Subject: A 2 V cell for our standby racks

We run standby power for telephone exchanges and small solar stations, and need a vented tubular lead-acid cell with liquid acid. Cells stand in rows in a battery room, float on charge for years, and are looked after by one keeper with a water can. We need about 20,000 a year, at a middle price.

Each cell must give 27 A for ten hours, and 800 A briefly when an inverter starts. We charge at up to 50 A. The base must stand in the DIN 40736-1 place of 145 x 206 mm. Height may be 450 mm with the filler shut, and filled mass 28 kg, so that two people can lift it. Our cable links bolt down with M8 screws at 12 N m, into female threads. Polarity must be plain at a glance.

The keeper must see the acid level from outside and top up no more than once a year. The filler should open with one gloved hand, at under 15 N, and leave no loose cap to drop in the aisle. Charging gas must get out, but a spark in the room must not get in, even while water is being poured. Plates of this kind grow with age. Allow a twentieth of their height without a cracked lid, a leak or a short.

The maker is a plastics moulder with a small foundry. It has no lead, no lead oxide and no forming tanks. Please tell us plainly what that limit does to the cell.

# The design

**What the brief comes down to**

- The footprint fixes the width of the plate stack, as the jar also needs walls and draft.
- 800 A is the electrical load case. I keep cast posts, straps, lugs and the plates' top bars under 3 A/mm².
- Plate growth is the mechanical one: a twentieth of a 234 mm plate is 11.7 mm.
- 50 A of charge makes about 0.63 l of gas per Ah, so 31 l an hour.
- 12 N m at each terminal must reach the plates without turning the post.

**1. Six positives between seven negatives**

The jar is 131.1 mm wide inside at the plates' feet. Six positives of 9 mm tubes and seven 4.5 mm negatives, at 20.5 mm pitch, make a stack of 127.5 mm. That leaves 3.5 mm of acid and separator between faces.

Each positive has 19 tubes. The 114 tubes hold about 1.04 l of active mass, or 4.0 kg of lead dioxide at 3.8 g/cm³. That is 14.7 g for each of the 270 Ah asked. Five positives would give 12.2 g/Ah, with less in hand as mass sheds. They also fail at 800 A: an inner negative would carry 160 A, about three quarters of it along a 36 mm² frame top, which is 3.3 A/mm². With six it is 133 A and 2.8 A/mm².

Plates 40 mm taller would still fit under 450 mm, but they add about 3 kg and use up the mass limit.

**2. Plates stand, and posts slide**

Hanging the plates from the lid would let them grow downward. But 11.7 mm of growth would leave only 4 mm of the 16 mm sludge space, and the lid would carry the stack. So the plates stand on a polypropylene (PP) prism, and growth lifts the positive post through the lid.

- A seamless PP sleeve, 28 mm across and drafted to 27.5 mm, runs through a 27 x 5 mm EPDM O-ring in a 36 mm gland. The squeeze is 16% when new and 20% when fully risen.
- The sleeve can rise 22.6 mm before it meets the collar's ceiling.
- The straps sit 24 mm above the plates, because a growing positive rises towards the fixed negative strap and would short on it.
- The collar is a gland nut, so the ring goes in from above and can be changed. One collar is red and one blue, and the lid has raised plus and minus signs.

**3. The current path**

Spines of 3 mm carry 7 A each, or 1.0 A/mm². The top bar beside the lug carries 14 spines, 98 A over 44 mm², so 2.2 A/mm². Strap arms have about 446 mm². The post is 22 mm across in its sleeve grooves, 380 mm², so 2.1 A/mm². Its 20 mm top is cored with copper, which takes most of the current, at 5 to 6 A/mm² beside the thread. The weak spot is the negative grids' upright wires: an inner one gathers a sixth of 133 A over 3.6 mm², about 6 A/mm² at its top. That stays open: uncooled lead would warm there by 5 to 6 K a second, so the buyer must say how long a start lasts, and the wires may have to be thicker.

The terminal is a copper insert with 18 mm of M8 thread in a blind hole, so acid can't reach the screw from below. Its knurl spreads 12 N m over a surface 15 mm across and 48 mm long, at about 0.7 MPa. The post's long dovetail foot passes the torque to the strap.

**4. What the missing lead costs**

The layout is for lead and its oxides. The parts list carries what this shop can cast: zinc grids, brass CC754S posts and straps, and cement in the tubes and negative grids. A cell so made stores no charge and must not be filled with acid. It serves for rack, fit and handling trials. Brass is also poured far above the melting point of zinc, so the cast-on straps can't be made properly in this pair. A working cell needs a lead foundry, with dies cut for lead's shrinkage, and also lead oxide and forming tanks.

**5. A jar that shows the level, and a stack that fits its taper**

The jar is see-through SAN, tinted violet, with a 4 mm wall and 0.5° draft. The full level is 319 mm above the rack, 4.5 mm below the lid's inner lip, so it can be seen. Wedge ribs on the end spacers follow the taper: the stack drops in freely and is backed over its height once home. The lid's groove is glued over a 16 mm tongue on the jar.

**6. One opening for gas and water**

A plain screw plug would leave the cell open to sparks at each topping up. Instead, a funnel stands on a porous alumina ring, and a dip tube carries the water down.

- The tube ends 41 mm under the full level and 14 mm below the strap tops, so the gas gathered above the acid can't leave through the funnel.
- Gas passes the ring instead. Its open 19 mm band has about 670 mm² of pores at the bore, and 31 l an hour crosses at 13 mm/s. Both ends are sealed so that no flame goes round.
- A mist baffle over the gas ports catches droplets.
- The cap is hinged and held by a snap hasp. It swings 195°, past upright, and stays there by its weight.

**Making**

- Injection moulding: SAN jar; ABS lid, collars, vent body, mist baffle and funnel; polycarbonate cap; PP prism, end spacers and bars. It asks for draft and even walls. The jar's sprue stands in a 0.8 mm dimple, off the rack.
- Overmoulding in PP: top strips round the spine roots, and sleeves round the posts.
- Die casting: both grids, parted through the middle of their thickness.
- Gravity casting: posts round their inserts, fed at the foot, and straps round lugs and posts.
- Gauntlets: resin-soaked cloths sewn flat in pairs, then set hot over mandrels.
- Turning: terminal inserts, then tinned.
- Cutting: PVC baffle and EPDM washer on rule dies; dip tube sawn from extruded tube.
- Bought: separators, arrester, O-rings and hinge pin.

**Assembly**

1. Mould the top strip on each positive grid, fit the gauntlet, fill the tubes and drive in the bottom bar.
2. Fill the negative grids and cure both kinds of plate.
3. Stack plates and separators, with a negative at each end.
4. Join posts and straps, slide in the baffle and hook on the end spacers.
5. Lower prism, then stack, into the jar. Glue the lid.
6. Fit O-rings and greased collars.
7. Build the vent plug and screw it in on its washer.

**Check against the brief**

- 27 A for ten hours: missed with the listed materials. To be tested in lead.
- 800 A: cast posts, straps, lugs and top bars stay at or under 2.8 A/mm², but the negative grids' upright wires reach about 6 A/mm². The cell can't deliver it until made in lead. To be tested then, once the wires are settled.
- 145 x 206 mm: met by the jar's foot, 138.8 x 199.8 mm. Not shown for the lid, which fills the place at nominal size, with nothing in hand; it must be drawn smaller by its moulding tolerance.
- 450 mm high: met, 409 mm shut. The cap sweeps to about 463 mm as it opens.
- 28 kg: met. In lead I expect 17.8 kg dry plus 5.7 l x 1.24 kg/l, about 25 kg, which is 2 kg over the rated 23 kg, so the rating must be corrected.
- M8 at 12 N m: thread met; torque to be tested.
- Polarity: met, by colour and sign.
- Visible level: met, but the jar has no moulded level marks, so a label is needed.
- Topping up once a year: to be tested. At 0.1 A of float the cell loses about 0.29 l a year. The 27 mm over the straps holds 0.7 l when new, and about 0.4 l after 11.7 mm of growth.
- One gloved hand, under 15 N: to be tested. No loose cap: met.
- Gas out, spark kept out: to be tested.
- Growth of 11.7 mm: room met, with about 18 mm before the lifted baffle reaches the dip tube. Sealing over life is to be tested. By about 7 mm the rounded roots of the positive lugs start to lift the baffle's edge. Past 10 mm the top bars rise above the separators, with 5 mm of open acid to the negative lugs, so the separators must be made at least 2 mm taller. The cable links must flex; the buyer has yet to say whether his do.
- Middle price: not costed.
- 20,000 a year: not shown; cycle times and the number of moulds are to be worked out.
- Years on float: not shown; needs a life test in lead.

design.py (build123d, millimetres) builds the pieces and their assembly, and ends with product, the parts list, where each made piece names the folder of its shop programs. Its other words: bodies: what moves as one, the first standing still; joins: how the copies of a body hold; joints: a tree, each at 0 in the pose drawn; after: joints that move first; holds_by: the pair that keeps a setting, or hand, or load; flexible: thin and springy; stops: copies that meet at the end of a range; order: each copy with the way it comes from, and how far; show: about six seconds of the product at work; comes_out: pulls right out; limbs: a latch, tab or flap that bends as part of its piece; yearly: how many are made in a year; spec: the ratings, loads, sizes and flows of such a product; tools: tool points with their payload; fills: oil, gas, sand, potting or vacuum in a vessel, not drawn.

FILE: design.py
"""Vented tubular lead-acid cell, 2 V 300 Ah (6 OPzS 300), with a flame-arresting funnel vent."""
from functools import cache
from math import copysign, isclose, radians, tan

from build123d import *


DIE_CAST_LEAD = "zinc"
POURED_LEAD = "brass CC754S"
POSITIVE_OXIDE = "cement"
NEGATIVE_OXIDE = "cement"
DRAFT, DEEP_DRAFT, CAST_DRAFT, SHUT_OFF_DRAFT = 1, 0.5, 3, 3
GLUE_GAP, PLAY, ROUGH_PLAY = 0.1, 0.2, 0.4  # a side: cemented, moulded, cast or fired
TRIM_GAP = 0.1  # room for a trimmed edge or gate
BLEND_R, ROOT_R, EDGE_BREAK = 0.8, 1.2, 0.4

# Lid
WIDTH, LENGTH, LID_TOP, CORNER_R = 145, 206, 354, 7
SKIRT_H, LID_EDGE_R, LIP_DROP = 21, 5, 9.5
LID_T, SKIRT_T, LIP_T, LIP_LEAD, SEAM_PLAY = 3.5, 2, 2.5, 1.2, 0.3
LID_RIB_T, LID_RIB_H, LID_RIB_Y = 2, 8, 25
POST_Y, SEAT_D, SEAT_H = 56, 62, 2.5
NECK_D, NECK_H, NECK_FOOT_D, NECK_FOOT_H = 38.5, 15.5, 39.5, 7
GUSSET_R, GUSSET_H, GUSSET_T = 27, 6, 1.5
SIGN_X, SIGN_L, SIGN_W, SIGN_H = -42, 10, 2, 0.8  # raised polarity signs
WELL_DEPTH, WELL_T, GLAND_D, GLAND_DEPTH, LEAD_IN, LEAD_IN_H = 8, 2.8, 36, 18, 1.5, 3
COLLAR_THREAD, COLLAR_PITCH, VENT_THREAD, VENT_PITCH = 48, 1.5, 32, 2

# Jar
JAR_H, JAR_INSET, JAR_EDGE_R = LID_TOP - SKIRT_H, 0.2, 6
JAR_T, TONGUE_H, TONGUE_LEAD, DIMPLE_D, DIMPLE_DEPTH = 4, 16, 0.6, 12, 0.8

# Plate stack
POSITIVES, PLATE_PITCH, PLATE_Z, PLATE_W, PLATE_H = 6, 20.5, 20, 182, 234
TUBE_D, TUBE_TOP, STRIP_H = 9, 224, 5
TUBES, TUBE_PITCH, FABRIC_T, SELVEDGE = 19, 9.6, 0.4, 1.5
SPINE_D, ROOT_D, SPINE_SEAT = 3, 4.5, 2.8
FIN_ROOT, FIN_TIP, FIN_H, FIN_RAMP, FIN_PITCH, FINS = 1.8, 0.9, 9, 4, 42, 4
FOOT_T, PLUG_H, PLUG_LEAD, BEAD_D, BEAD_R, BEAD_Z = 3, 9, 0.8, 8.6, 1.5, 1.5
TOP_BAR_T, LUG_W, LUG_DIP = 6, 22, 6
GROWTH_ROOM = 24  # between plates and straps, a tenth of a positive's height
NEGATIVE_T, FRAME_W, FRAME_TOP = 4.5, 3, 8
WIRE_COVER, WIRE_SHARE, COLUMNS, ROWS = 0.8, 0.55, 6, 12
SEPARATOR_W, SEPARATOR_H, SEPARATOR_T = 191.5, 244, 1
SEPARATOR_SQUEEZE = 0.1
SPACER_W, SPACER_T = 188, 1.2
WEDGES, WEDGE_PITCH, WEDGE_T, SPACER_LIP_H, TOE_W, TOE_T = 5, 39, 1.2, 3, 40, 1.5
SPACER_HOLE, SPACER_HOLE_PITCH = 6, 13
PRISM_W, PRISM_L, PRISM_RIBS, PRISM_PITCH, PRISM_T = 130, 191, 4, 48, 3.5
PRISM_TIE_H, PRISM_TIE_PITCH, PRISM_DRAFT = 6, 100, 1.5
BAFFLE_W, BAFFLE_L, BAFFLE_T, BAFFLE_R, BAFFLE_HOLE, BAFFLE_HOLE_PITCH = 133, 87, 1.5, 4, 7, 13

# Poles
POST_D, POST_TOP = 20, 378.5
STRAP_W, STRAP_H, STRAP_END, STRAP_EDGE_R = 34, 14, 3.5, 2
SHANK_D, SHOULDER_Z, GROOVE_W, GROOVE_DEPTH, GROOVE_PITCH = 24, 340, 3, 1, 6.5
KEY_L, KEY_W, KEY_H, KEY_DIP, KEY_FLARE = 48, 28, 6, 5, 15  # the post's dovetail foot, which stands proud of the strap
TERMINAL_THREAD, TERMINAL_PITCH, TERMINAL_MOUTH = 8, 1.25, 9  # ISO M8, for the bolt of a cable lug
INSERT_D, INSERT_H, INSERT_GROOVE_Z = 15, 48, -32
THREAD_DEPTH, TAP_DRILL, DRILL_DEPTH, DRILL_POINT = 18, 6.8, 24, 118
RING_BORE, RING_CORD, RING_GROOVE = 27, 5, 6
SLEEVE_D, SLEEVE_H, SLEEVE_Z, NOSE_D, NOSE_H = 28, 32.5, 313, 23, 4
FLANGE_D, COLLAR_D, COLLAR_H, COLLAR_EDGE_R = 54, 43, 14, 1.5
CROWN_D, CROWN_H, DISH_D, DISH_DEPTH = 34, 17.5, 30, 1
COLLAR_T, SPIGOT_H, SPIGOT_BORE, GATE_FLAT = 2.4, 7, 41.5, 0.5

# Vent
WASHER_T, WASHER_SQUEEZE = 3, 0.5
WASHER_BORE = 30.5
CUP_D, CUP_H, GRIP_H, GRIP_RIBS, GRIP_RIB_D = 48.5, 23, 14, 72, 1.3
VENT_T, STEM_H, STEM_BORE, HUB_H, KERB_H, KERB_T = 2, 14, 26.5, 6, 3, 1.5
PORTS, PORT_D, PORT_R = 6, 3, 10.7
ARRESTER_D = 36
ARRESTER_BORE = 28
FUNNEL_D, FUNNEL_Z, BAND_H, SLITS, SLIT_W = 45, 396, 5, 8, 1.2
RIM_D, RIM_T, BOWL_T, BOWL_FALL, THROAT_H, SPOUT_H, SPOUT_BORE = 43, 1.7, 2, 1.8, 8, 10, 8.5
DIP_D, DIP_T, DIP_H = 14, 1, 110
MIST_D, MIST_T, MIST_H = 23, 1.5, 6
CAP_D, CAP_H, CAP_EDGE_R = 49, 8, 0.6
CAP_T, CAP_TOP_T, CAP_SWING = 1.7, 2, 195
HINGE_ANGLE, HINGE_R, HINGE_Z = -53, 28.5, 404.5
EAR_R, EAR_H, EAR_T, EAR_EDGE_R, KNUCKLE_R, KNUCKLE_CHAMFER, PIN_D, PIN_L = 32, 12, 2.5, 1.5, 31.5, 2, 3, 14
EAR_HOLE, KNUCKLE_HOLE, KNURL_D = 3.1, 3.2, 3.3
EAR_HEEL_R, EAR_HEAD_R, ARM_H, SWING_R, PAD_T, PAD_W = 23.8, 25.4, 4.7, 4.9, 2.6, 13.5
HASP_W, HASP_T, HASP_DROP, HASP_FLEX, THUMB_LIP = 9, 1.5, 5, 7.5, 6
BARB_W, BARB_H, BARB_Z, BARB_OUT, BARB_RISE = 3.5, 3.4, 1.5, 1, 1

# Places that follow
POSITIVE_X = [(i - (POSITIVES - 1) / 2) * PLATE_PITCH for i in range(POSITIVES)]
NEGATIVE_X = [(i - POSITIVES / 2) * PLATE_PITCH for i in range(POSITIVES + 1)]
PLATES_W = POSITIVES * PLATE_PITCH + NEGATIVE_T
TUBE_AT = [(0, (i - (TUBES - 1) / 2) * TUBE_PITCH) for i in range(TUBES)]
TUBE_BORE, TUBE_ROW = TUBE_D - 2 * FABRIC_T, (TUBES - 1) * TUBE_PITCH + TUBE_D
PLATE_GAP = (PLATE_PITCH - TUBE_D - NEGATIVE_T) / 2
BAFFLE_Z = PLATE_Z + SEPARATOR_H
STRAP_Z = PLATE_Z + PLATE_H + GROWTH_ROOM
LUG_TOP = STRAP_Z + LUG_DIP - PLATE_Z
POST_Z = STRAP_Z + STRAP_H - KEY_DIP
POST_AT = [(0, -POST_Y), (0, POST_Y)]  # positive, negative
RING_Z = LID_TOP - GLAND_DEPTH + RING_GROOVE / 2
VENT_Z = LID_TOP + NECK_H + WASHER_T - WASHER_SQUEEZE
CAP_Z, CAP_BORE, CAP_DEPTH = FUNNEL_Z + BAND_H, CAP_D - 2 * CAP_T, CAP_H - CAP_TOP_T
HASP_R, SILL_Z = (FUNNEL_D + HASP_T) / 2 + GLUE_GAP, BARB_Z + PLAY - BAND_H
ARRESTER_H = CAP_Z - VENT_Z - VENT_T
ON_BASE = (Align.CENTER, Align.CENTER, Align.MIN)
ON_EDGE = (Align.CENTER, Align.MIN)
CUT = Mode.SUBTRACT


def lean(height, angle=DRAFT):
    """How far a drafted wall moves in over its height."""
    return abs(height) * tan(radians(angle))


def boss(d, z, h, draft=DRAFT, at=((0, 0),), mode=Mode.ADD, end_d=None):
    """A round boss or hole, d across at z, that narrows over h (downward if negative)."""
    end_d = d - 2 * lean(h, draft) if end_d is None else end_d
    with Locations(*[Location((x, y, z), (180 if h < 0 else 0, 0, 0)) for x, y in at]):
        if end_d == d:
            Cylinder(d / 2, abs(h), align=ON_BASE, mode=mode)
        else:
            Cone(d / 2, end_d / 2, abs(h), align=ON_BASE, mode=mode)


def rings(piece, z):
    """The round edges at level z, in groups from the smallest to the largest."""
    return piece.edges().filter_by(GeomType.CIRCLE).filter_by(lambda edge: isclose(edge.center().Z, z, abs_tol=0.01)).group_by(SortBy.RADIUS)


def case_block(inset, z, h, mode=Mode.ADD, lead=0):
    """The cell's outline, set in by inset at z, that narrows over h (downward if negative), and by lead more at its end."""
    end = inset + lean(h, DEEP_DRAFT)
    lead_in = [(z + h - copysign(2 * lead, h), end)] if lead else []
    sections = []
    for level, step in ((z, inset), *lead_in, (z + h, end + lead)):
        with BuildSketch(Plane.XY.offset(level)) as outline:
            RectangleRounded(WIDTH - 2 * step, LENGTH - 2 * step, max(CORNER_R - inset, LIP_T / 2))
        sections.append(outline.sketch)
    loft(sections, ruled=True, mode=mode)


def parted(outline, thickness):
    """An outline thickened both ways from the mould's parting plane, with draft."""
    parting = Plane(outline.face())
    with BuildPart() as solid:
        extrude(outline, thickness / 2)
        draft(solid.faces().filter_by(parting, reverse=True), parting, CAST_DRAFT)
        mirror(about=parting)
    return solid.part


def make_jar():
    with BuildPart() as jar:
        case_block(JAR_INSET, JAR_H, -JAR_H)
        fillet(jar.edges().group_by(Axis.Z)[0], JAR_EDGE_R)
        case_block(SKIRT_T + SEAM_PLAY, JAR_H, TONGUE_H, lead=TONGUE_LEAD)  # tongue for the lid's groove
        case_block(JAR_INSET + JAR_T - lean(TONGUE_H, DEEP_DRAFT), JAR_H + TONGUE_H, JAR_T - JAR_H - TONGUE_H, CUT)
        fillet(jar.edges().filter_by_position(Axis.Z, JAR_T - PLAY, JAR_T + PLAY), JAR_EDGE_R - JAR_T)
        boss(DIMPLE_D, 0, DIMPLE_DEPTH, 0, mode=CUT)  # keeps the sprue's scar off the rack
    return jar.part


def make_lid():
    """Its top face is z = 0."""
    inside_h = SKIRT_H - LID_T
    lip = JAR_INSET + JAR_T + SEAM_PLAY - lean(inside_h, DEEP_DRAFT)
    gland_h, guide_d = GLAND_DEPTH - WELL_DEPTH, SLEEVE_D + 2 * PLAY
    with BuildPart() as lid:
        case_block(0, -SKIRT_H, SKIRT_H)
        fillet(lid.edges().group_by(Axis.Z)[-1], LID_EDGE_R)
        case_block(SKIRT_T, -SKIRT_H, inside_h, CUT)
        case_block(lip, -LID_T, -inside_h - LIP_DROP, lead=LIP_LEAD)
        case_block(lip + LIP_T, -SKIRT_H - LIP_DROP, inside_h + LIP_DROP, CUT)
        with BuildSketch(Plane.XY.offset(-LID_T)):  # cross ribs
            with GridLocations(0, 2 * LID_RIB_Y, 1, 2):
                Rectangle(WIDTH - 2 * lip - LIP_T, LID_RIB_T)
        extrude(amount=-LID_RIB_H, taper=DRAFT)
        fillet(lid.faces().filter_by(Axis.Z).group_by(Axis.Z)[-2].edges(), BLEND_R)  # roots of skirt, lip and ribs
        # Post seats
        boss(SEAT_D, 0, SEAT_H, CAST_DRAFT, POST_AT)
        fillet(lid.edges().group_by(Axis.Z)[-1], BLEND_R)
        boss(FLANGE_D + 2 * PLAY, SEAT_H, -SEAT_H, at=POST_AT, mode=CUT)
        # Threaded wells; below them the glands, which take the O-rings from above, and floors that guide the sleeves
        boss(COLLAR_THREAD + 2 * WELL_T, -LID_T, LID_T - WELL_DEPTH - WELL_T, at=POST_AT)
        boss(GLAND_D + 2 * WELL_T, -WELL_DEPTH, -gland_h - WELL_T, at=POST_AT)
        boss(COLLAR_THREAD, 0, -WELL_DEPTH, 0, POST_AT, CUT)
        boss(GLAND_D, -WELL_DEPTH - LEAD_IN_H, LEAD_IN_H - gland_h, DEEP_DRAFT, POST_AT, CUT)
        boss(GLAND_D + 2 * LEAD_IN, -WELL_DEPTH, -LEAD_IN_H, at=POST_AT, mode=CUT, end_d=GLAND_D)
        boss(guide_d, -GLAND_DEPTH, -WELL_T, 0, POST_AT, CUT)
        boss(guide_d + 2 * LEAD_IN, -GLAND_DEPTH - WELL_T, LEAD_IN, at=POST_AT, mode=CUT, end_d=guide_d)
        fillet([*rings(lid, -LID_T)[-1], *rings(lid, -WELL_DEPTH - WELL_T)[0], *rings(lid, -GLAND_DEPTH)[-1]], ROOT_R)
        fillet(rings(lid, -WELL_DEPTH)[-1], BLEND_R)
        # Vent neck with its gussets
        boss(NECK_FOOT_D, 0, NECK_FOOT_H)
        fillet(lid.edges(Select.LAST).sort_by(Axis.Z)[0], ROOT_R)
        boss(NECK_D, NECK_FOOT_H, NECK_H - NECK_FOOT_H)
        with BuildSketch(Plane.XZ):
            Polygon((-GUSSET_R, 0), (GUSSET_R, 0), (NECK_D / 2, GUSSET_H), (-NECK_D / 2, GUSSET_H), align=None)
        extrude(amount=GUSSET_T / 2, both=True)
        boss(VENT_THREAD, NECK_H, -NECK_H - LID_T, 0, mode=CUT)
        with BuildSketch():
            with Locations((SIGN_X, -POST_Y), (SIGN_X, POST_Y)):
                Rectangle(SIGN_L, SIGN_W)
            with Locations((SIGN_X, -POST_Y)):
                Rectangle(SIGN_W, SIGN_L)
        extrude(amount=SIGN_H)
    return lid.part


def make_prism():
    """Ribs that carry the plates above the sludge"""
    with BuildPart() as prism:
        with BuildSketch(Plane.XY.offset(PRISM_TIE_H)) as ribs:
            with GridLocations(0, PRISM_PITCH, 1, PRISM_RIBS):
                Rectangle(PRISM_W, PRISM_T)
        extrude(amount=PLATE_Z - JAR_T - PRISM_TIE_H, taper=PRISM_DRAFT)
        with BuildSketch(Plane.XY.offset(PRISM_TIE_H)):
            add(ribs.sketch_local)
            with GridLocations(PRISM_TIE_PITCH, 0, 2, 1):
                Rectangle(PRISM_T, PRISM_L)
        extrude(amount=-PRISM_TIE_H, taper=PRISM_DRAFT)
        sole = prism.edges().group_by(Axis.Z)[0]
        chamfer([edge for axis in (Axis.X, Axis.Y) for end in (0, -1) for edge in sole.group_by(axis)[end]], JAR_EDGE_R - JAR_T)
    return prism.part


def plate_blank(thickness, bottom):
    """A plate's outline from bottom upward, with its lug toward -y."""
    with BuildSketch(Plane.YZ) as outline:
        with Locations((0, bottom)):
            Rectangle(PLATE_W, PLATE_H - bottom, align=ON_EDGE)
        with Locations((-POST_Y, PLATE_H)):
            Rectangle(LUG_W, LUG_TOP - PLATE_H, align=ON_EDGE)
        fillet(outline.vertices().group_by(Axis.Y)[1].sort_by(Axis.X)[1:3], FRAME_TOP)
    return parted(outline.sketch, thickness)


def spine():
    """One spine with its thick root and the fins that centre it, ramped so that the tube slides over them"""
    tip = TUBE_BORE / 2
    with BuildPart() as fin:
        with BuildSketch():
            side = [(tip, FIN_TIP / 2), (0, FIN_ROOT / 2), (-tip, FIN_TIP / 2)]
            Polygon(*side, *[(-x, -y) for x, y in side], align=None)
        extrude(amount=FIN_H)
        with BuildSketch(Plane.XZ):
            Polygon((0, 0), (tip, FIN_RAMP), (tip, FIN_H - FIN_RAMP), (0, FIN_H), align=None)
        revolve(axis=Axis.Z, mode=Mode.INTERSECT)
    with BuildPart() as rod:
        boss(SPINE_D, FOOT_T, TUBE_TOP - FOOT_T, 0)
        boss(ROOT_D, TUBE_TOP, STRIP_H, 0)
        boss(ROOT_D, TUBE_TOP, -STRIP_H, end_d=SPINE_D)
        with Locations(*[Location((0, 0, i * FIN_PITCH), 90 * i) for i in range(1, FINS + 1)]):
            add(fin.part)
    return rod.part


@cache
def make_positive_grid():
    with BuildPart() as grid:
        add(plate_blank(TOP_BAR_T, TUBE_TOP + STRIP_H / 2))
        rod = spine()
        with Locations(*TUBE_AT):
            add(rod)
    return grid.part


def make_top_strip():
    """Moulded round the spine roots and the top bar's edge; its plugs close the tubes' tops."""
    with BuildSketch(Plane.YZ) as outline:
        Rectangle(TUBE_ROW + 2 * SELVEDGE, STRIP_H, align=ON_EDGE)
    with BuildPart() as strip:
        add(parted(outline.sketch, TUBE_D))
        boss(TUBE_BORE, STRIP_H / 2, -PLUG_H - STRIP_H / 2, 0, TUBE_AT)
        boss(TUBE_BORE, -PLUG_H, -PLUG_LEAD, at=TUBE_AT, end_d=ROOT_D)
        add(Pos(0, 0, -TUBE_TOP) * make_positive_grid(), mode=CUT)
    return strip.part


def make_bottom_bar():
    """A row of plugs whose beads stretch the tubes and grip them; tapered recesses centre the spines' ends"""
    with BuildPart() as bar:
        with BuildSketch():
            SlotOverall(TUBE_ROW, TUBE_D, rotation=90)
        extrude(amount=-FOOT_T)
        boss(TUBE_BORE, 0, PLUG_H, at=TUBE_AT)
        chamfer(bar.edges().group_by(Axis.Z)[-1], PLUG_LEAD)
        with Locations(*[(x, y, BEAD_Z) for x, y in TUBE_AT]):
            Torus(BEAD_D / 2 - BEAD_R, BEAD_R)
        boss(SPINE_D + 2 * PLAY, 0, SPINE_SEAT, 0, TUBE_AT, CUT)
        boss(ROOT_D, PLUG_H, SPINE_SEAT - PLUG_H, at=TUBE_AT, mode=CUT, end_d=SPINE_D + 2 * PLAY)
    return bar.part


def make_gauntlet_half():
    """One of two fluted cloths; sewn together between the flutes they give the tubes."""
    with BuildPart() as cloth:
        with BuildSketch():
            Rectangle(2 * FABRIC_T, TUBE_ROW + 2 * SELVEDGE)
            with Locations(*TUBE_AT):
                Circle(TUBE_D / 2)
                Circle(TUBE_BORE / 2, mode=CUT)
            split(bisect_by=Plane.YZ)
        extrude(amount=TUBE_TOP - FOOT_T)
    return cloth.part


def make_positive_mass():
    """The lead dioxide in one tube"""
    with BuildPart() as mass:
        boss(TUBE_BORE, FOOT_T + PLUG_H, TUBE_TOP - FOOT_T - 2 * PLUG_H - PLUG_LEAD, 0)
        add(spine(), mode=CUT)
    return mass.part


def grid_window():
    """The room inside a negative grid's frame."""
    with BuildSketch(Plane.YZ.offset(-NEGATIVE_T / 2)) as outline:
        with Locations((0, FRAME_W)):
            RectangleRounded(PLATE_W - 2 * FRAME_W, PLATE_H - FRAME_W - FRAME_TOP, FRAME_W, align=ON_EDGE)
    with BuildPart() as window:
        extrude(outline.sketch, NEGATIVE_T / 2, taper=CAST_DRAFT)
        mirror(about=Plane.YZ)
    return window.part


def grid_wires():
    """The lattice of diamond wires that lies buried in the paste"""
    deep, wide = NEGATIVE_T / 2 - WIRE_COVER, WIRE_SHARE * NEGATIVE_T / 2
    section = [(deep, 0), (0, wide), (-deep, 0), (0, -wide)]
    with BuildPart() as wires:
        with BuildSketch(Plane.XY.offset(FRAME_W / 2)):
            with GridLocations(0, PLATE_W / COLUMNS, 1, COLUMNS - 1):
                Polygon(*section)
        extrude(amount=PLATE_H - FRAME_W)
        with BuildSketch(Plane.XZ):
            with Locations(*[(0, row * PLATE_H / ROWS) for row in range(1, ROWS)]):
                Polygon(*section)
        extrude(amount=(PLATE_W - FRAME_W) / 2, both=True)
    return wires.part


@cache
def make_negative_grid():
    with BuildPart() as grid:
        add(plate_blank(NEGATIVE_T, 0), rotation=(0, 0, 180))
        add(grid_window(), mode=CUT)
        add(grid_wires())
    return grid.part


def make_negative_paste():
    with BuildPart() as paste:
        add(grid_window())
        add(grid_wires(), mode=CUT)
    return paste.part


def make_separator():
    """Corrugated microporous sheet: its springy troughs press on a negative at x = 0, its crests on every other tube."""
    middle, swing = PLATE_GAP / 2, (PLATE_GAP + SEPARATOR_SQUEEZE - SEPARATOR_T) / 2
    with BuildPart() as sheet:
        with BuildSketch():
            with BuildLine():
                for i in range(-2, TUBES + 2):
                    y = TUBE_AT[0][1] + i * TUBE_PITCH
                    ThreePointArc((middle, y - TUBE_PITCH / 2), (middle + swing * (-1) ** i, y), (middle, y + TUBE_PITCH / 2))
                offset(amount=SEPARATOR_T / 2)
            make_face()
            Rectangle(PLATE_PITCH, SEPARATOR_W, mode=Mode.INTERSECT)
        extrude(amount=SEPARATOR_H)
    return sheet.part


def make_end_spacer():
    """Perforated packing that lies on an end plate at z = 0, with its top toward +y.

    Its wedge ribs and edges follow the jar's taper: the stack goes in freely, and is centred and backed all the way up once home.
    """
    half_h, taper = SEPARATOR_H / 2, lean(SEPARATOR_H, DEEP_DRAFT)
    foot = (WIDTH - PLATES_W) / 2 - JAR_INSET - JAR_T - lean(JAR_H - PLATE_Z, DEEP_DRAFT)
    with BuildPart() as spacer:
        with BuildSketch(Plane.XY.offset(SPACER_T)):  # wedge ribs
            with GridLocations(WEDGE_PITCH, 0, WEDGES, 1):
                Rectangle(WEDGE_T, PLATE_H)
        extrude(amount=foot + taper, taper=DRAFT)
        split(bisect_by=Plane((0, -half_h, foot), z_dir=(0, -taper, SEPARATOR_H)), keep=Keep.BOTTOM)
        with BuildSketch():
            Trapezoid(SPACER_W + 2 * taper, SEPARATOR_H, 90 - DEEP_DRAFT, rotation=180)
            with perforation(SPACER_W, SEPARATOR_H, SPACER_HOLE_PITCH):
                Circle(SPACER_HOLE / 2, mode=CUT)
        extrude(amount=SPACER_T)
        with BuildSketch():  # lips astride the plate's edges
            with GridLocations(PLATE_W + 2 * ROUGH_PLAY + SPACER_T, 0, 2, 1):
                Rectangle(SPACER_T, PLATE_H)
        extrude(amount=-SPACER_LIP_H, taper=DRAFT)
        with BuildSketch() as toe:  # hooks under the plate, which draws the spacer down with it
            with Locations((0, -half_h - TOE_T)):
                Rectangle(TOE_W, TOE_T, align=ON_EDGE)
        extrude(amount=SPACER_T)
        extrude(toe.sketch, -SPACER_LIP_H, taper=DRAFT)
    return spacer.part


def perforation(width, length, pitch):
    return GridLocations(pitch, pitch, width // pitch, length // pitch)


def make_baffle():
    """Guards the separators under the vent; it lies on them between the lugs, and the straps keep it in"""
    with BuildPart() as baffle:
        with BuildSketch():
            RectangleRounded(BAFFLE_W, BAFFLE_L, BAFFLE_R)
            with perforation(BAFFLE_W, BAFFLE_L, BAFFLE_HOLE_PITCH):
                Circle(BAFFLE_HOLE / 2, mode=CUT)
        extrude(amount=BAFFLE_T)
    return baffle.part


def insert_blank():
    """The terminal insert's outside, knurled against turning and grooved against pulling out"""
    with BuildPart() as blank:
        boss(INSERT_D, 0, -INSERT_H, 0)
        boss(INSERT_D, INSERT_GROOVE_Z, GROOVE_W, 0, mode=CUT)
        boss(INSERT_D - 2 * GROOVE_DEPTH, INSERT_GROOVE_Z, GROOVE_W, 0)
    return blank.part


def make_terminal_insert():
    with BuildPart() as insert:
        add(insert_blank())
        boss(TERMINAL_MOUTH, 0, -TERMINAL_PITCH, 45, mode=CUT)
        boss(TERMINAL_THREAD, 0, -THREAD_DEPTH, 0, mode=CUT)
        boss(TAP_DRILL, 0, -DRILL_DEPTH, 0, mode=CUT)
        boss(TAP_DRILL, -DRILL_DEPTH, -lean(TAP_DRILL / 2, 90 - DRILL_POINT / 2), mode=CUT, end_d=0)
    return insert.part


def post_blank():
    """The post's outside, from its top down; ring grooves key the sleeve and lengthen the acid's creep path."""
    shoulder_z, foot_z = SHOULDER_Z - POST_TOP, POST_Z - POST_TOP
    with BuildPart() as blank:
        boss(POST_D, 0, shoulder_z, 0)
        boss(SHANK_D, shoulder_z, GROOVE_W, end_d=POST_D)  # thicker shank, into which the insert leads the bolt's torque
        boss(SHANK_D, shoulder_z, foot_z - shoulder_z, 0)
        with BuildSketch(Plane.XY.offset(foot_z)):  # the foot keys it in the strap against the bolt's torque and the cable's pull
            SlotOverall(KEY_L, KEY_W)
        extrude(amount=KEY_H, taper=KEY_FLARE)
        with Locations(*[(0, 0, SLEEVE_Z - POST_TOP + i * GROOVE_PITCH - GROOVE_W / 2) for i in (1, 2, 3)]):
            Torus(SHANK_D / 2 + GROOVE_DEPTH, 2 * GROOVE_DEPTH, mode=CUT)
    return blank.part


def make_post():
    with BuildPart() as post:
        add(post_blank())
        add(insert_blank(), mode=CUT)
    return post.part


def make_post_sleeve():
    """Moulded over the post without a seam; it slides up through the lid's greased O-ring as the plates grow"""
    barrel_h = SLEEVE_H - NOSE_H
    with BuildPart() as sleeve:
        boss(SLEEVE_D, 0, barrel_h, DEEP_DRAFT)
        boss(SLEEVE_D - 2 * lean(barrel_h, DEEP_DRAFT), barrel_h, NOSE_H, end_d=NOSE_D)
        add(Pos(0, 0, POST_TOP - SLEEVE_Z) * post_blank(), mode=CUT)
    return sleeve.part


def make_o_ring():
    with BuildPart() as ring:
        Torus((RING_BORE + RING_CORD) / 2, RING_CORD / 2)
    return ring.part


def strap_inserts(y, grids):
    """What the strap at y is cast round: the post, and the grids, given as (x, grid)."""
    return [Pos(0, 0, POST_TOP - STRAP_Z - TRIM_GAP) * make_post(), *(Pos(x, -y, PLATE_Z - STRAP_Z + TRIM_GAP) * grid for x, grid in grids)]


def positive_inserts():
    return strap_inserts(-POST_Y, [(x, make_positive_grid()) for x in POSITIVE_X])


def negative_inserts():
    return strap_inserts(POST_Y, [(x, make_negative_grid()) for x in NEGATIVE_X])


def strap(span, inserts):
    """A bar that gathers the current of the lugs into the post"""
    with BuildSketch(Plane.XZ) as outline:
        RectangleRounded(span + 2 * STRAP_END, STRAP_H, STRAP_EDGE_R, align=ON_EDGE)
    with BuildPart() as bar:
        add(parted(outline.sketch, STRAP_W))
        add(inserts, mode=CUT)
    return bar.part


def make_positive_strap():
    return strap(2 * POSITIVE_X[-1] + TOP_BAR_T, positive_inserts())


def make_negative_strap():
    return strap(PLATES_W, negative_inserts())


def make_collar():
    """A gland nut: it screws into the lid's well, keeps the O-ring in its seat and guides the post."""
    ceiling = COLLAR_H - COLLAR_T
    tube_end, crown_ceiling = RING_GROOVE - GLAND_DEPTH, CROWN_H - DISH_DEPTH - COLLAR_T
    with BuildPart() as collar:
        boss(COLLAR_D, 0, COLLAR_H)
        fillet(collar.edges().group_by(Axis.Z)[-1], COLLAR_EDGE_R)
        boss(CROWN_D, COLLAR_H, CROWN_H - COLLAR_H)
        boss(DISH_D, CROWN_H, -DISH_DEPTH, mode=CUT, end_d=DISH_D - DISH_DEPTH)
        fillet(collar.edges().group_by(Axis.Z)[-1], EDGE_BREAK)
        boss(FLANGE_D, 0, SEAT_H)
        fillet(rings(collar, SEAT_H)[0], BLEND_R)
        # A flat on the rim keeps the gate's scar off the lid's seat
        split(bisect_by=Plane((FLANGE_D / 2 - GATE_FLAT, 0, 0), z_dir=(SEAT_H, 0, lean(SEAT_H))), keep=Keep.BOTTOM)
        # Threaded spigot, and a tube down to the O-ring, in which the sleeve rises; grease in it keeps spills out
        boss(COLLAR_THREAD, 0, -SPIGOT_H, 0)
        chamfer(collar.edges().sort_by(Axis.Z)[0], COLLAR_PITCH / 2)
        boss(SPIGOT_BORE, -SPIGOT_H, SPIGOT_H, mode=CUT)
        boss(COLLAR_D - 2 * COLLAR_T, 0, ceiling, mode=CUT)
        boss(CROWN_D - 2 * PLAY, ceiling, tube_end - ceiling, DEEP_DRAFT)
        boss(CROWN_D - 2 * COLLAR_T, tube_end, crown_ceiling - tube_end, mode=CUT)
        fillet([*rings(collar, ceiling)[0], *rings(collar, ceiling)[1], *rings(collar, crown_ceiling)[0]], BLEND_R)
        boss(POST_D + 2 * ROUGH_PLAY, 0, CROWN_H, 0, mode=CUT)
    return collar.part


def make_vent_washer():
    """Stretched over the vent's stem, so that it comes out with the plug."""
    with BuildPart() as washer:
        boss(NECK_D, 0, WASHER_T, 0)
        Hole(WASHER_BORE / 2)
    return washer.part


def make_vent_body():
    """Ribbed cup round the arrester; the face that squeezes the washer is z = 0."""
    kerb_bore = ARRESTER_D + 2 * ROUGH_PLAY
    with BuildPart() as body:
        boss(CUP_D, CUP_H, -CUP_H)
        fillet(body.edges().group_by(Axis.Z)[0], BLEND_R)
        with PolarLocations(CUP_D / 2 - PLAY, GRIP_RIBS):
            boss(GRIP_RIB_D, CUP_H, -GRIP_H)
        boss(CUP_D - 2 * VENT_T, CUP_H, VENT_T - CUP_H, mode=CUT)
        fillet(body.edges(Select.LAST).sort_by(Axis.Z)[0], BLEND_R)
        # Arrester seat, threaded stem, and a floor with gas and drain ports round the dip tube's hub
        boss(kerb_bore + 2 * KERB_T, VENT_T, KERB_H)
        boss(kerb_bore, VENT_T + KERB_H, -KERB_H, mode=CUT)
        boss(VENT_THREAD, 0, -STEM_H, 0)
        boss(STEM_BORE, VENT_T, -STEM_H, mode=CUT)
        boss(DIP_D + 2 * KERB_T, -STEM_H, HUB_H)
        boss(DIP_D + 2 * PLAY, HUB_H - STEM_H, -HUB_H, mode=CUT)
        with PolarLocations(PORT_R, PORTS):
            boss(PORT_D, -STEM_H, VENT_T, 0, mode=CUT)
    return body.part


def make_flame_arrester():
    """Gas leaves through its open pores, which quench a flame."""
    with BuildPart() as ring:
        boss(ARRESTER_D, 0, ARRESTER_H, 0)
        Hole(ARRESTER_BORE / 2)
        chamfer(ring.edges().filter_by(GeomType.CIRCLE), EDGE_BREAK)
    return ring.part


def make_funnel():
    """Its slit band starts at z = 0, and the hinge ears point to +x."""
    rim_h = BAND_H + CAP_DEPTH
    spigot_d, spout_d = ARRESTER_BORE - 2 * ROUGH_PLAY, DIP_D - 2 * DIP_T - 2 * GLUE_GAP
    arm_root = FUNNEL_D / 2 - 2 * VENT_T
    hinge = Location((HINGE_R, 0, HINGE_Z - FUNNEL_Z), (90, 0, 0))
    with BuildPart() as funnel:
        with BuildSketch():  # arm, hollowed to clear the knuckle's swing
            with Locations((arm_root, 0)):
                Rectangle(HINGE_R - arm_root, PIN_L, align=(Align.MIN, Align.CENTER))
        extrude(amount=ARM_H, taper=DRAFT)
        with Locations(hinge):
            Hole(SWING_R)
        for side in (1, -1):  # ears, deepest at the heel
            for z, inner_r in ((0, EAR_HEEL_R), (EAR_H, EAR_HEAD_R)):
                with BuildSketch(Plane.XY.offset(z)):
                    with Locations((inner_r, side * (PIN_L - EAR_T) / 2)):
                        Rectangle(EAR_R - lean(z) - inner_r, EAR_T - 2 * lean(z), align=(Align.MIN, Align.CENTER))
            loft(ruled=True)
        fillet(funnel.edges().group_by(Axis.Z)[-1].filter_by(Axis.Y), EAR_EDGE_R)
        with Locations(hinge):
            Hole(EAR_HOLE / 2)
        # Band, slit so that gas gets out under the cap; the mould's halves shut on each other in the slits
        boss(FUNNEL_D, 0, BAND_H, SHUT_OFF_DRAFT)
        with BuildPart(mode=CUT) as channel:  # for the arrester, between band and spigot
            boss(FUNNEL_D - 2 * VENT_T, 0, BAND_H)
            boss(spigot_d, BAND_H, -BAND_H, mode=CUT)
            fillet(channel.edges().group_by(Axis.Z)[-1], BLEND_R)
        with BuildSketch():
            with PolarLocations(FUNNEL_D / 2, SLITS, 180 / SLITS):
                Rectangle(3 * VENT_T, SLIT_W)
        extrude(amount=BAND_H, taper=DRAFT, mode=CUT)
        with BuildSketch(Plane.XY.offset(BAND_H)):  # pad that backs the band behind the hinge
            with Locations((ARRESTER_D / 2 + ROUGH_PLAY, 0)):
                Rectangle(PAD_T, PAD_W, align=(Align.MIN, Align.CENTER))
        extrude(amount=-BAND_H, taper=DRAFT)
        with BuildSketch(Plane.XZ):  # barb for the cap's hasp: a lead-in above, a ramp that lets go below
            with Locations((PLAY - FUNNEL_D / 2, BARB_Z)):
                Polygon((0, 0), (PLAY, 0), (PLAY, BARB_H), (-BARB_OUT - PLAY, BARB_RISE + PLAY), (-BARB_OUT - PLAY, BARB_RISE), align=None)
        extrude(amount=BARB_W / 2, both=True)
        # Bowl, throat and spout
        boss(FUNNEL_D - 2 * lean(BAND_H, SHUT_OFF_DRAFT), BAND_H, VENT_T, end_d=RIM_D)
        boss(RIM_D, BAND_H + VENT_T, rim_h - BAND_H - VENT_T)
        boss(spigot_d - 2 * lean(BAND_H), 0, -THROAT_H, end_d=DIP_D)
        boss(spout_d, -THROAT_H, -SPOUT_H)
        with BuildSketch(Plane.XZ):
            bowl_r, throat_r, spout_r, end = RIM_D / 2 - RIM_T, spigot_d / 2 - VENT_T, SPOUT_BORE / 2, -THROAT_H - SPOUT_H
            Polygon((0, end), (spout_r, end), (spout_r + PLAY, -THROAT_H), (throat_r - PLAY, VENT_T / 2), (throat_r, BAND_H + BOWL_T),
                    (bowl_r - PLAY, BAND_H + BOWL_T + BOWL_FALL), (bowl_r, rim_h), (0, rim_h), align=None)
        revolve(axis=Axis.Z, mode=CUT)
    return funnel.part


def make_dip_tube():
    """Ends under the acid, so that gas has to leave through the arrester"""
    with BuildPart() as tube:
        boss(DIP_D, 0, -DIP_H, 0)
        Hole(DIP_D / 2 - DIP_T)
    return tube.part


def make_mist_baffle():
    """A disc over the gas ports, on which acid mist gathers and drips back"""
    with BuildPart() as disc:
        boss(MIST_D, MIST_H, -MIST_T)
        boss(DIP_D + 2 * KERB_T, MIST_H, -MIST_H)
        boss(DIP_D + 2 * PLAY, 0, MIST_H, mode=CUT)
    return disc.part


def make_flip_cap():
    """Its rim is z = 0; the knuckle points to +x and the hasp to -x."""
    knuckle_w = PIN_L - 2 * EAR_T - 2 * PLAY
    with BuildPart() as cap:
        with BuildSketch():
            Rectangle(KNUCKLE_R, knuckle_w, align=(Align.MIN, Align.CENTER))
        extrude(amount=CAP_H, taper=DRAFT)
        chamfer(cap.edges().group_by(Axis.Z)[-1].sort_by(Axis.X)[-1], KNUCKLE_CHAMFER)
        with BuildPart() as disc:
            boss(CAP_D, 0, CAP_H)
            fillet(disc.edges().group_by(Axis.Z)[-1], CAP_EDGE_R)
        boss(CAP_BORE, 0, CAP_DEPTH, mode=CUT)
        fillet(rings(cap, CAP_DEPTH)[0], BLEND_R)
        boss(knuckle_w / 2, 0, CAP_DEPTH, at=[((CAP_D / 2 + KNUCKLE_R - CAP_T) / 2, 0)], mode=CUT)  # knuckle cored out
        with Locations(Location((HINGE_R, 0, HINGE_Z - CAP_Z), (90, 0, 0))):
            Hole(KNUCKLE_HOLE / 2)
        # Springy hasp with a thumb lip, in a gap of the skirt; its window snaps over the funnel's barb
        with BuildSketch():
            with Locations((-CAP_BORE / 2, 0)):
                Rectangle(HASP_W, HASP_W + 2 * SLIT_W)
        extrude(amount=CAP_DEPTH, taper=DRAFT, mode=CUT)
        with BuildSketch(Plane.XY.offset(CAP_DEPTH)):
            with Locations((-HASP_R, 0)):
                Rectangle(HASP_T, HASP_W)
        extrude(amount=-CAP_DEPTH - HASP_DROP, taper=DEEP_DRAFT)
        with Locations((-HASP_R, 0, -HASP_DROP)):
            Box(THUMB_LIP, HASP_W - SLIT_W, HASP_T, align=(Align.MAX, Align.CENTER, Align.MIN))
        with Locations((-HASP_R, 0, SILL_Z)):
            Box(2 * HASP_T, BARB_W + 2 * PLAY, -SILL_Z, align=ON_BASE, mode=CUT)
    return cap.part


def make_hinge_pin():
    """The knurl at one end bites into an ear; it is drawn at its mean diameter"""
    with BuildPart() as pin:
        boss(PIN_D, 0, PIN_L, 0)
        chamfer(pin.edges().sort_by(Axis.Z)[-1], EDGE_BREAK)
        boss((PIN_D + KNURL_D) / 2, 0, EAR_T, 0)
    return pin.part

if __name__ == "__main__":
    positive_grid, top_strip, bottom_bar = make_positive_grid(), make_top_strip(), make_bottom_bar()
    gauntlet_half, positive_mass, separator = make_gauntlet_half(), make_positive_mass(), make_separator()
    negative_grid, negative_paste = make_negative_grid(), make_negative_paste()
    end_spacer, post, insert, sleeve = make_end_spacer(), make_post(), make_terminal_insert(), make_post_sleeve()
    o_ring, collar = make_o_ring(), make_collar()
    assembly = Compound(children=[
        Location((0, 0, 0)) * make_jar(),  # Jar-1
        Location((0, 0, JAR_T)) * make_prism(),  # Prism-1
        *[Location((x, 0, PLATE_Z)) * positive_grid for x in POSITIVE_X],  # Positive grid
        *[Location((x, 0, PLATE_Z + TUBE_TOP)) * top_strip for x in POSITIVE_X],  # Top strip
        *[Location((x, 0, PLATE_Z + FOOT_T), (0, 0, a)) * gauntlet_half for x in POSITIVE_X for a in (180, 0)],  # Gauntlet half
        *[Location((x, y, PLATE_Z)) * positive_mass for x in POSITIVE_X for _, y in TUBE_AT],  # Positive mass
        *[Location((x, 0, PLATE_Z + FOOT_T)) * bottom_bar for x in POSITIVE_X],  # Bottom bar
        *[Location((x, 0, PLATE_Z)) * negative_grid for x in NEGATIVE_X],  # Negative grid
        *[Location((x, 0, PLATE_Z)) * negative_paste for x in NEGATIVE_X],  # Negative paste
        *[Location((x, 0, PLATE_Z), (0, 0, a)) * Pos(-TUBE_D / 2 - PLATE_GAP, 0) * separator for x in POSITIVE_X for a in (0, 180)],  # Separator
        *[Location((s * PLATES_W / 2, 0, PLATE_Z + SEPARATOR_H / 2), (90, s * 90, 0)) * end_spacer for s in (-1, 1)],  # End spacer
        Location((0, 0, BAFFLE_Z)) * make_baffle(),  # Baffle-1
        Location((0, -POST_Y, STRAP_Z)) * make_positive_strap(),  # Positive strap-1
        Location((0, POST_Y, STRAP_Z)) * make_negative_strap(),  # Negative strap-1
        *[Location((x, y, POST_TOP)) * post for x, y in POST_AT],  # Post
        *[Location((x, y, POST_TOP)) * insert for x, y in POST_AT],  # Terminal insert
        *[Location((x, y, SLEEVE_Z)) * sleeve for x, y in POST_AT],  # Post sleeve
        *[Location((x, y, RING_Z)) * o_ring for x, y in POST_AT],  # O-ring
        Location((0, 0, LID_TOP)) * make_lid(),  # Lid-1
        Location((0, -POST_Y, LID_TOP), (0, 0, 90)) * collar,  # Red collar-1
        Location((0, POST_Y, LID_TOP), (0, 0, 90)) * collar,  # Blue collar-1
        Location((0, 0, LID_TOP + NECK_H - WASHER_SQUEEZE / 2)) * make_vent_washer(),  # Vent washer-1
        Location((0, 0, VENT_Z)) * make_vent_body(),  # Vent body-1
        Location((0, 0, VENT_Z + VENT_T)) * make_flame_arrester(),  # Flame arrester-1
        Location((0, 0, VENT_Z - STEM_H + HUB_H)) * make_mist_baffle(),  # Mist baffle-1
        Location((0, 0, FUNNEL_Z - THROAT_H)) * make_dip_tube(),  # Dip tube-1
        Location((0, 0, FUNNEL_Z), (0, 0, HINGE_ANGLE)) * make_funnel(),  # Funnel-1
        Location((0, 0, CAP_Z), (0, 0, HINGE_ANGLE)) * make_flip_cap(),  # Flip cap-1
        Rot(0, 0, HINGE_ANGLE) * Location((HINGE_R, PIN_L / 2, HINGE_Z), (90, 0, 0)) * make_hinge_pin(),  # Hinge pin-1
    ])


def made(folder, material, finish, **more):
    return {"folder": folder, "material": material, "finish": finish, **more}


def thread(male, d, pitch, z0, z1, y=0):
    return {"male": male, "d": d, "pitch": pitch, "from": [0, y, z0], "to": [0, y, z1]}


def put(names, way, travel):
    return {"put": names, "from": way, "travel": travel}


def poured(names):
    return {"put": names, "in_place": "poured"}


def masses(plate):
    return [f"Positive mass-{(plate - 1) * TUBES + i + 1}" for i in range(TUBES)]


def positive_steps(n):
    """Sleeve, fill and close positive n, and stack it between its separators."""
    return [
        put([f"Separator-{2 * n - 1}"], SIDE, 30),
        {"group": f"positive {n}", "steps": [
            {"put": [f"Positive grid-{n}"]},
            put([f"Top strip-{n}"], BELOW, PLATE_H),
            {"group": f"gauntlet {n}", "steps": [{"put": [f"Gauntlet half-{2 * n - 1}"]}, put([f"Gauntlet half-{2 * n}"], SIDE, 20)]},
            put([f"@gauntlet {n}"], BELOW, PLATE_H),
            poured(masses(n)),
            put([f"Bottom bar-{n}"], BELOW, 20)]},
        put([f"@positive {n}"], SIDE, 30),
        put([f"Separator-{2 * n}"], SIDE, 30)]


def negative_steps(n):
    return [{"group": f"negative {n}", "steps": [{"put": [f"Negative grid-{n}"]}, poured([f"Negative paste-{n}"])]}, put([f"@negative {n}"], SIDE, 30)]


def pole_steps(n, strap_name):
    return [{"group": f"post {n}", "steps": [{"put": [f"Terminal insert-{n}"]}, put([f"Post-{n}"], BELOW, 60), put([f"Post sleeve-{n}"], ABOVE, 70)]},
            put([f"@post {n}"], ABOVE, 30), put([strap_name], SIDE, WIDTH)]


ABOVE, BELOW, SIDE = [0, 0, 1], [0, 0, -1], [1, 0, 0]
PLATES, NEGATIVES = range(1, POSITIVES + 1), range(1, POSITIVES + 2)
HINGE_WAY = Vector(1, 0).rotate(Axis.Z, HINGE_ANGLE)
HINGE_AXIS = HINGE_WAY.rotate(Axis.Z, 90)
LEAD_GREY, VENT_GREY = "#505056 lead", "#b4b3b8 plastic"

product = {
    "name": "Vented tubular lead-acid cell, 2 V 300 Ah (6 OPzS 300)",
    "yearly": 20000,
    "pieces": {
        "Jar": made("jar", "SAN", "#241a66 clear plastic"),
        "Lid": made("lid", "ABS", "#a9b4b1 plastic", threads=[
            thread(False, VENT_THREAD, VENT_PITCH, NECK_H, -LID_T),
            *[thread(False, COLLAR_THREAD, COLLAR_PITCH, 0, BLEND_R - WELL_DEPTH, y) for _, y in POST_AT]]),
        "Prism": made("prism", "PP", "dark grey plastic"),
        "Positive grid": made("positive_grid", DIE_CAST_LEAD, LEAD_GREY),
        "Top strip": made("top_strip", "PP", "white plastic"),
        "Gauntlet half": made("gauntlet_half", "fabric", "#6e2c38 fabric"),
        "Positive mass": made("positive_mass", POSITIVE_OXIDE, "#4a2620 cement"),
        "Bottom bar": made("bottom_bar", "PP", "grey plastic"),
        "Negative grid": made("negative_grid", DIE_CAST_LEAD, LEAD_GREY),
        "Negative paste": made("negative_paste", NEGATIVE_OXIDE, "#66666a cement"),
        "Separator": {"bought": f"corrugated microporous PVC-silica separator {SEPARATOR_W} x {SEPARATOR_H} x {SEPARATOR_T}, 70% open pores",
                      "material": "PVC", "finish": "#c9c9c4 plastic", "grams": 26, "flexible": True},
        "End spacer": made("end_spacer", "PP", "grey plastic"),
        "Baffle": made("baffle", "PVC", "dark grey plastic"),
        "Positive strap": made("positive_strap", POURED_LEAD, LEAD_GREY),
        "Negative strap": made("negative_strap", POURED_LEAD, LEAD_GREY),
        "Post": made("post", POURED_LEAD, LEAD_GREY),
        "Terminal insert": made("terminal_insert", "copper ETP", "#5c5c63 dull tin", threads=[thread(False, TERMINAL_THREAD, TERMINAL_PITCH, 0, -THREAD_DEPTH)]),
        "Post sleeve": made("post_sleeve", "PP", "black plastic"),
        "O-ring": {"bought": f"ORING {RING_BORE}x{RING_CORD}", "material": "rubber EPDM"},
        **{name: made("collar", "ABS", finish, threads=[thread(True, COLLAR_THREAD, COLLAR_PITCH, 0, -SPIGOT_H)])
           for name, finish in (("Red collar", "#d42a3c plastic"), ("Blue collar", "#4a86b8 plastic"))},
        "Vent washer": made("vent_washer", "rubber EPDM", "black rubber"),
        "Vent body": made("vent_body", "ABS", VENT_GREY, threads=[thread(True, VENT_THREAD, VENT_PITCH, -WASHER_T / 2, -STEM_H)]),
        "Flame arrester": {"bought": f"porous alumina flame arrester {ARRESTER_D} x {ARRESTER_BORE} x {ARRESTER_H:g}, 40% open pores of 0.1 mm",
                           "material": "ceramic Al2O3", "finish": "#7f8a99 ceramic", "grams": 25},
        "Mist baffle": made("mist_baffle", "ABS", VENT_GREY),
        "Dip tube": made("dip_tube", "ABS", VENT_GREY),
        "Funnel": made("funnel", "ABS", "#c3cfdb plastic"),
        "Flip cap": made("flip_cap", "PC", VENT_GREY),
        "Hinge pin": {"bought": f"knurled pin {PIN_D} x {PIN_L}, {KNURL_D} over the knurl", "material": "stainless steel 316", "finish": "stainless steel", "grams": 0.8},
    },
    "bodies": {
        "cell": ["Jar-1"],
        "vent": ["Vent body-1", "Vent washer-1", "Flame arrester-1", "Mist baffle-1", "Dip tube-1", "Funnel-1", "Hinge pin-1"],
        "cap": ["Flip cap-1"],
    },
    "joins": [
        ["Lid-1", "Jar-1", "glue"],  # epoxy in the lid's groove
        *[[f"Top strip-{n}", f"Positive grid-{n}", "overmould"] for n in PLATES],
        *[[f"Gauntlet half-{2 * n - 1}", f"Gauntlet half-{2 * n}", "sew"] for n in PLATES],
        *[[f"Bottom bar-{n}", f"Gauntlet half-{half}", "clamp"] for n in PLATES for half in (2 * n - 1, 2 * n)],
        *[[mass, f"Positive grid-{n}", "glue"] for n in PLATES for mass in masses(n)],
        *[[f"Negative paste-{n}", f"Negative grid-{n}", "glue"] for n in NEGATIVES],
        *[["Positive strap-1", f"Positive grid-{n}", "overmould"] for n in PLATES],
        *[["Negative strap-1", f"Negative grid-{n}", "overmould"] for n in NEGATIVES],
        ["Positive strap-1", "Post-1", "overmould"],
        ["Negative strap-1", "Post-2", "overmould"],
        *[[f"Post-{n}", f"Terminal insert-{n}", "overmould"] for n in (1, 2)],
        *[[f"Post sleeve-{n}", f"Post-{n}", "overmould"] for n in (1, 2)],
        *[["Baffle-1", f"Separator-{n + 1}", "rests"] for n in range(2 * POSITIVES)],
        ["Flame arrester-1", "Vent body-1", "glue"],  # sealed at both ends, so that no flame gets round it
        ["Flame arrester-1", "Funnel-1", "glue"],
        ["Dip tube-1", "Funnel-1", "glue"],
        ["Mist baffle-1", "Vent body-1", "glue"],  # on the hub, lined up by a mandrel
        ["Hinge pin-1", "Funnel-1", "press"],
    ],
    "joints": [
        {"name": "unscrew", "type": "screw", "on": "cell", "moves": "vent", "at": [0, 0, VENT_Z], "axis": ABOVE, "pitch": VENT_PITCH,
         "range": [0, 360 * STEM_H / VENT_PITCH], "comes_out": True, "holds_by": ["Vent washer-1", "Lid-1"]},
        {"name": "flip", "type": "hinge", "on": "vent", "moves": "cap", "at": HINGE_WAY * HINGE_R + (0, 0, HINGE_Z), "axis": HINGE_AXIS,
         "range": [0, CAP_SWING], "after": {"hasp": HASP_FLEX}, "holds_by": ["Flip cap-1", "Funnel-1"]},
    ],
    "stops": [{"joint": "flip", "at": angle, "between": ["Flip cap-1", "Funnel-1"]} for angle in (0, CAP_SWING)],
    "limbs": [{"name": "hasp", "of": "Flip cap-1", "range": [0, HASP_FLEX], "axis": HINGE_AXIS, "at": HINGE_WAY * -HASP_R + (0, 0, CAP_Z + CAP_DEPTH),
               "box": [[-HASP_R - 2 * THUMB_LIP, -(HASP_W + SLIT_W) / 2, -HASP_DROP - PLAY], [HASP_T - HASP_R, (HASP_W + SLIT_W) / 2, CAP_DEPTH - PLAY]]}],
    "order": [
        {"put": ["Jar-1"]},
        put(["Prism-1"], ABOVE, LID_TOP),
        {"group": "element", "steps": [
            *negative_steps(1),
            *[step for n in PLATES for step in positive_steps(n) + negative_steps(n + 1)],
            *pole_steps(1, "Positive strap-1"),
            *pole_steps(2, "Negative strap-1"),
            put(["Baffle-1"], SIDE, WIDTH),
            put(["End spacer-1"], [-1, 0, 0], 20),
            put(["End spacer-2"], SIDE, 20)]},
        put(["@element"], ABOVE, LID_TOP),
        put(["Lid-1"], ABOVE, 80),
        put(["O-ring-1", "O-ring-2"], ABOVE, 50),
        put(["Red collar-1", "Blue collar-1"], ABOVE, 40),
        {"group": "vent plug", "steps": [
            {"put": ["Vent body-1"]},
            put(["Vent washer-1"], BELOW, 20),
            put(["Mist baffle-1"], ABOVE, 40),
            put(["Flame arrester-1"], ABOVE, 30),
            {"group": "filler", "steps": [{"put": ["Funnel-1"]}, put(["Dip tube-1"], BELOW, 20)]},
            put(["@filler"], ABOVE, 130),
            put(["Flip cap-1"], ABOVE, 20),
            put(["Hinge pin-1"], HINGE_AXIS, 20)]},
        put(["@vent plug"], ABOVE, 100),
    ],
    "show": [
        {"move": {"hasp": HASP_FLEX}, "seconds": 0.3}, {"move": {"flip": CAP_SWING}, "seconds": 1.4},
        {"move": {"flip": 0}, "seconds": 1.2}, {"move": {"hasp": 0}, "seconds": 0.2},
        {"move": {"unscrew": 720}, "seconds": 1.5}, {"move": {"unscrew": 0}, "seconds": 1.5},
    ],
    # Sulphuric acid: 1.8 l soak plates and separators; the rest stands 27 over the straps, and 0.95 l of it above the dip tube's end.
    "fills": [{"in": "Jar-1", "of": "electrolyte", "litres": 5.7},
              *[{"in": collar, "of": "silicone grease", "litres": 0.008} for collar in ("Red collar-1", "Blue collar-1")]],
    "spec": {
        "size": [WIDTH, LENGTH, CAP_Z + CAP_H], "grams": 23000,
        # The cell has no fuse, switch or earth of its own: the string has the fuse, and the rack the earth.
        "volts": 2, "amps": 30, "hz": 0, "ka": 3, "watts_lost": 0.6, "cooling": "AN", "ip": "IP00",
        # Gas leaves by the stem's ports, the arrester's pores and the band's slits: 38 l an hour at 60 A, under 0.1 kPa.
        "flows": [{"of": "water", "bar": 0, "in": [0, 0, CAP_Z], "out": [0, 0, FUNNEL_Z - DIP_H], "open": {"flip": CAP_SWING}, "bore": 8}],
        "mates": [["Terminal insert-1", "M8"], ["Terminal insert-2", "M8"]],
        "swap": {"pull": ABOVE, "grip": "Jar-1", "release": "terminal bolts", "live": False, "tools": True},  # the string is switched off first; the cell keeps its 2 V
    },
}
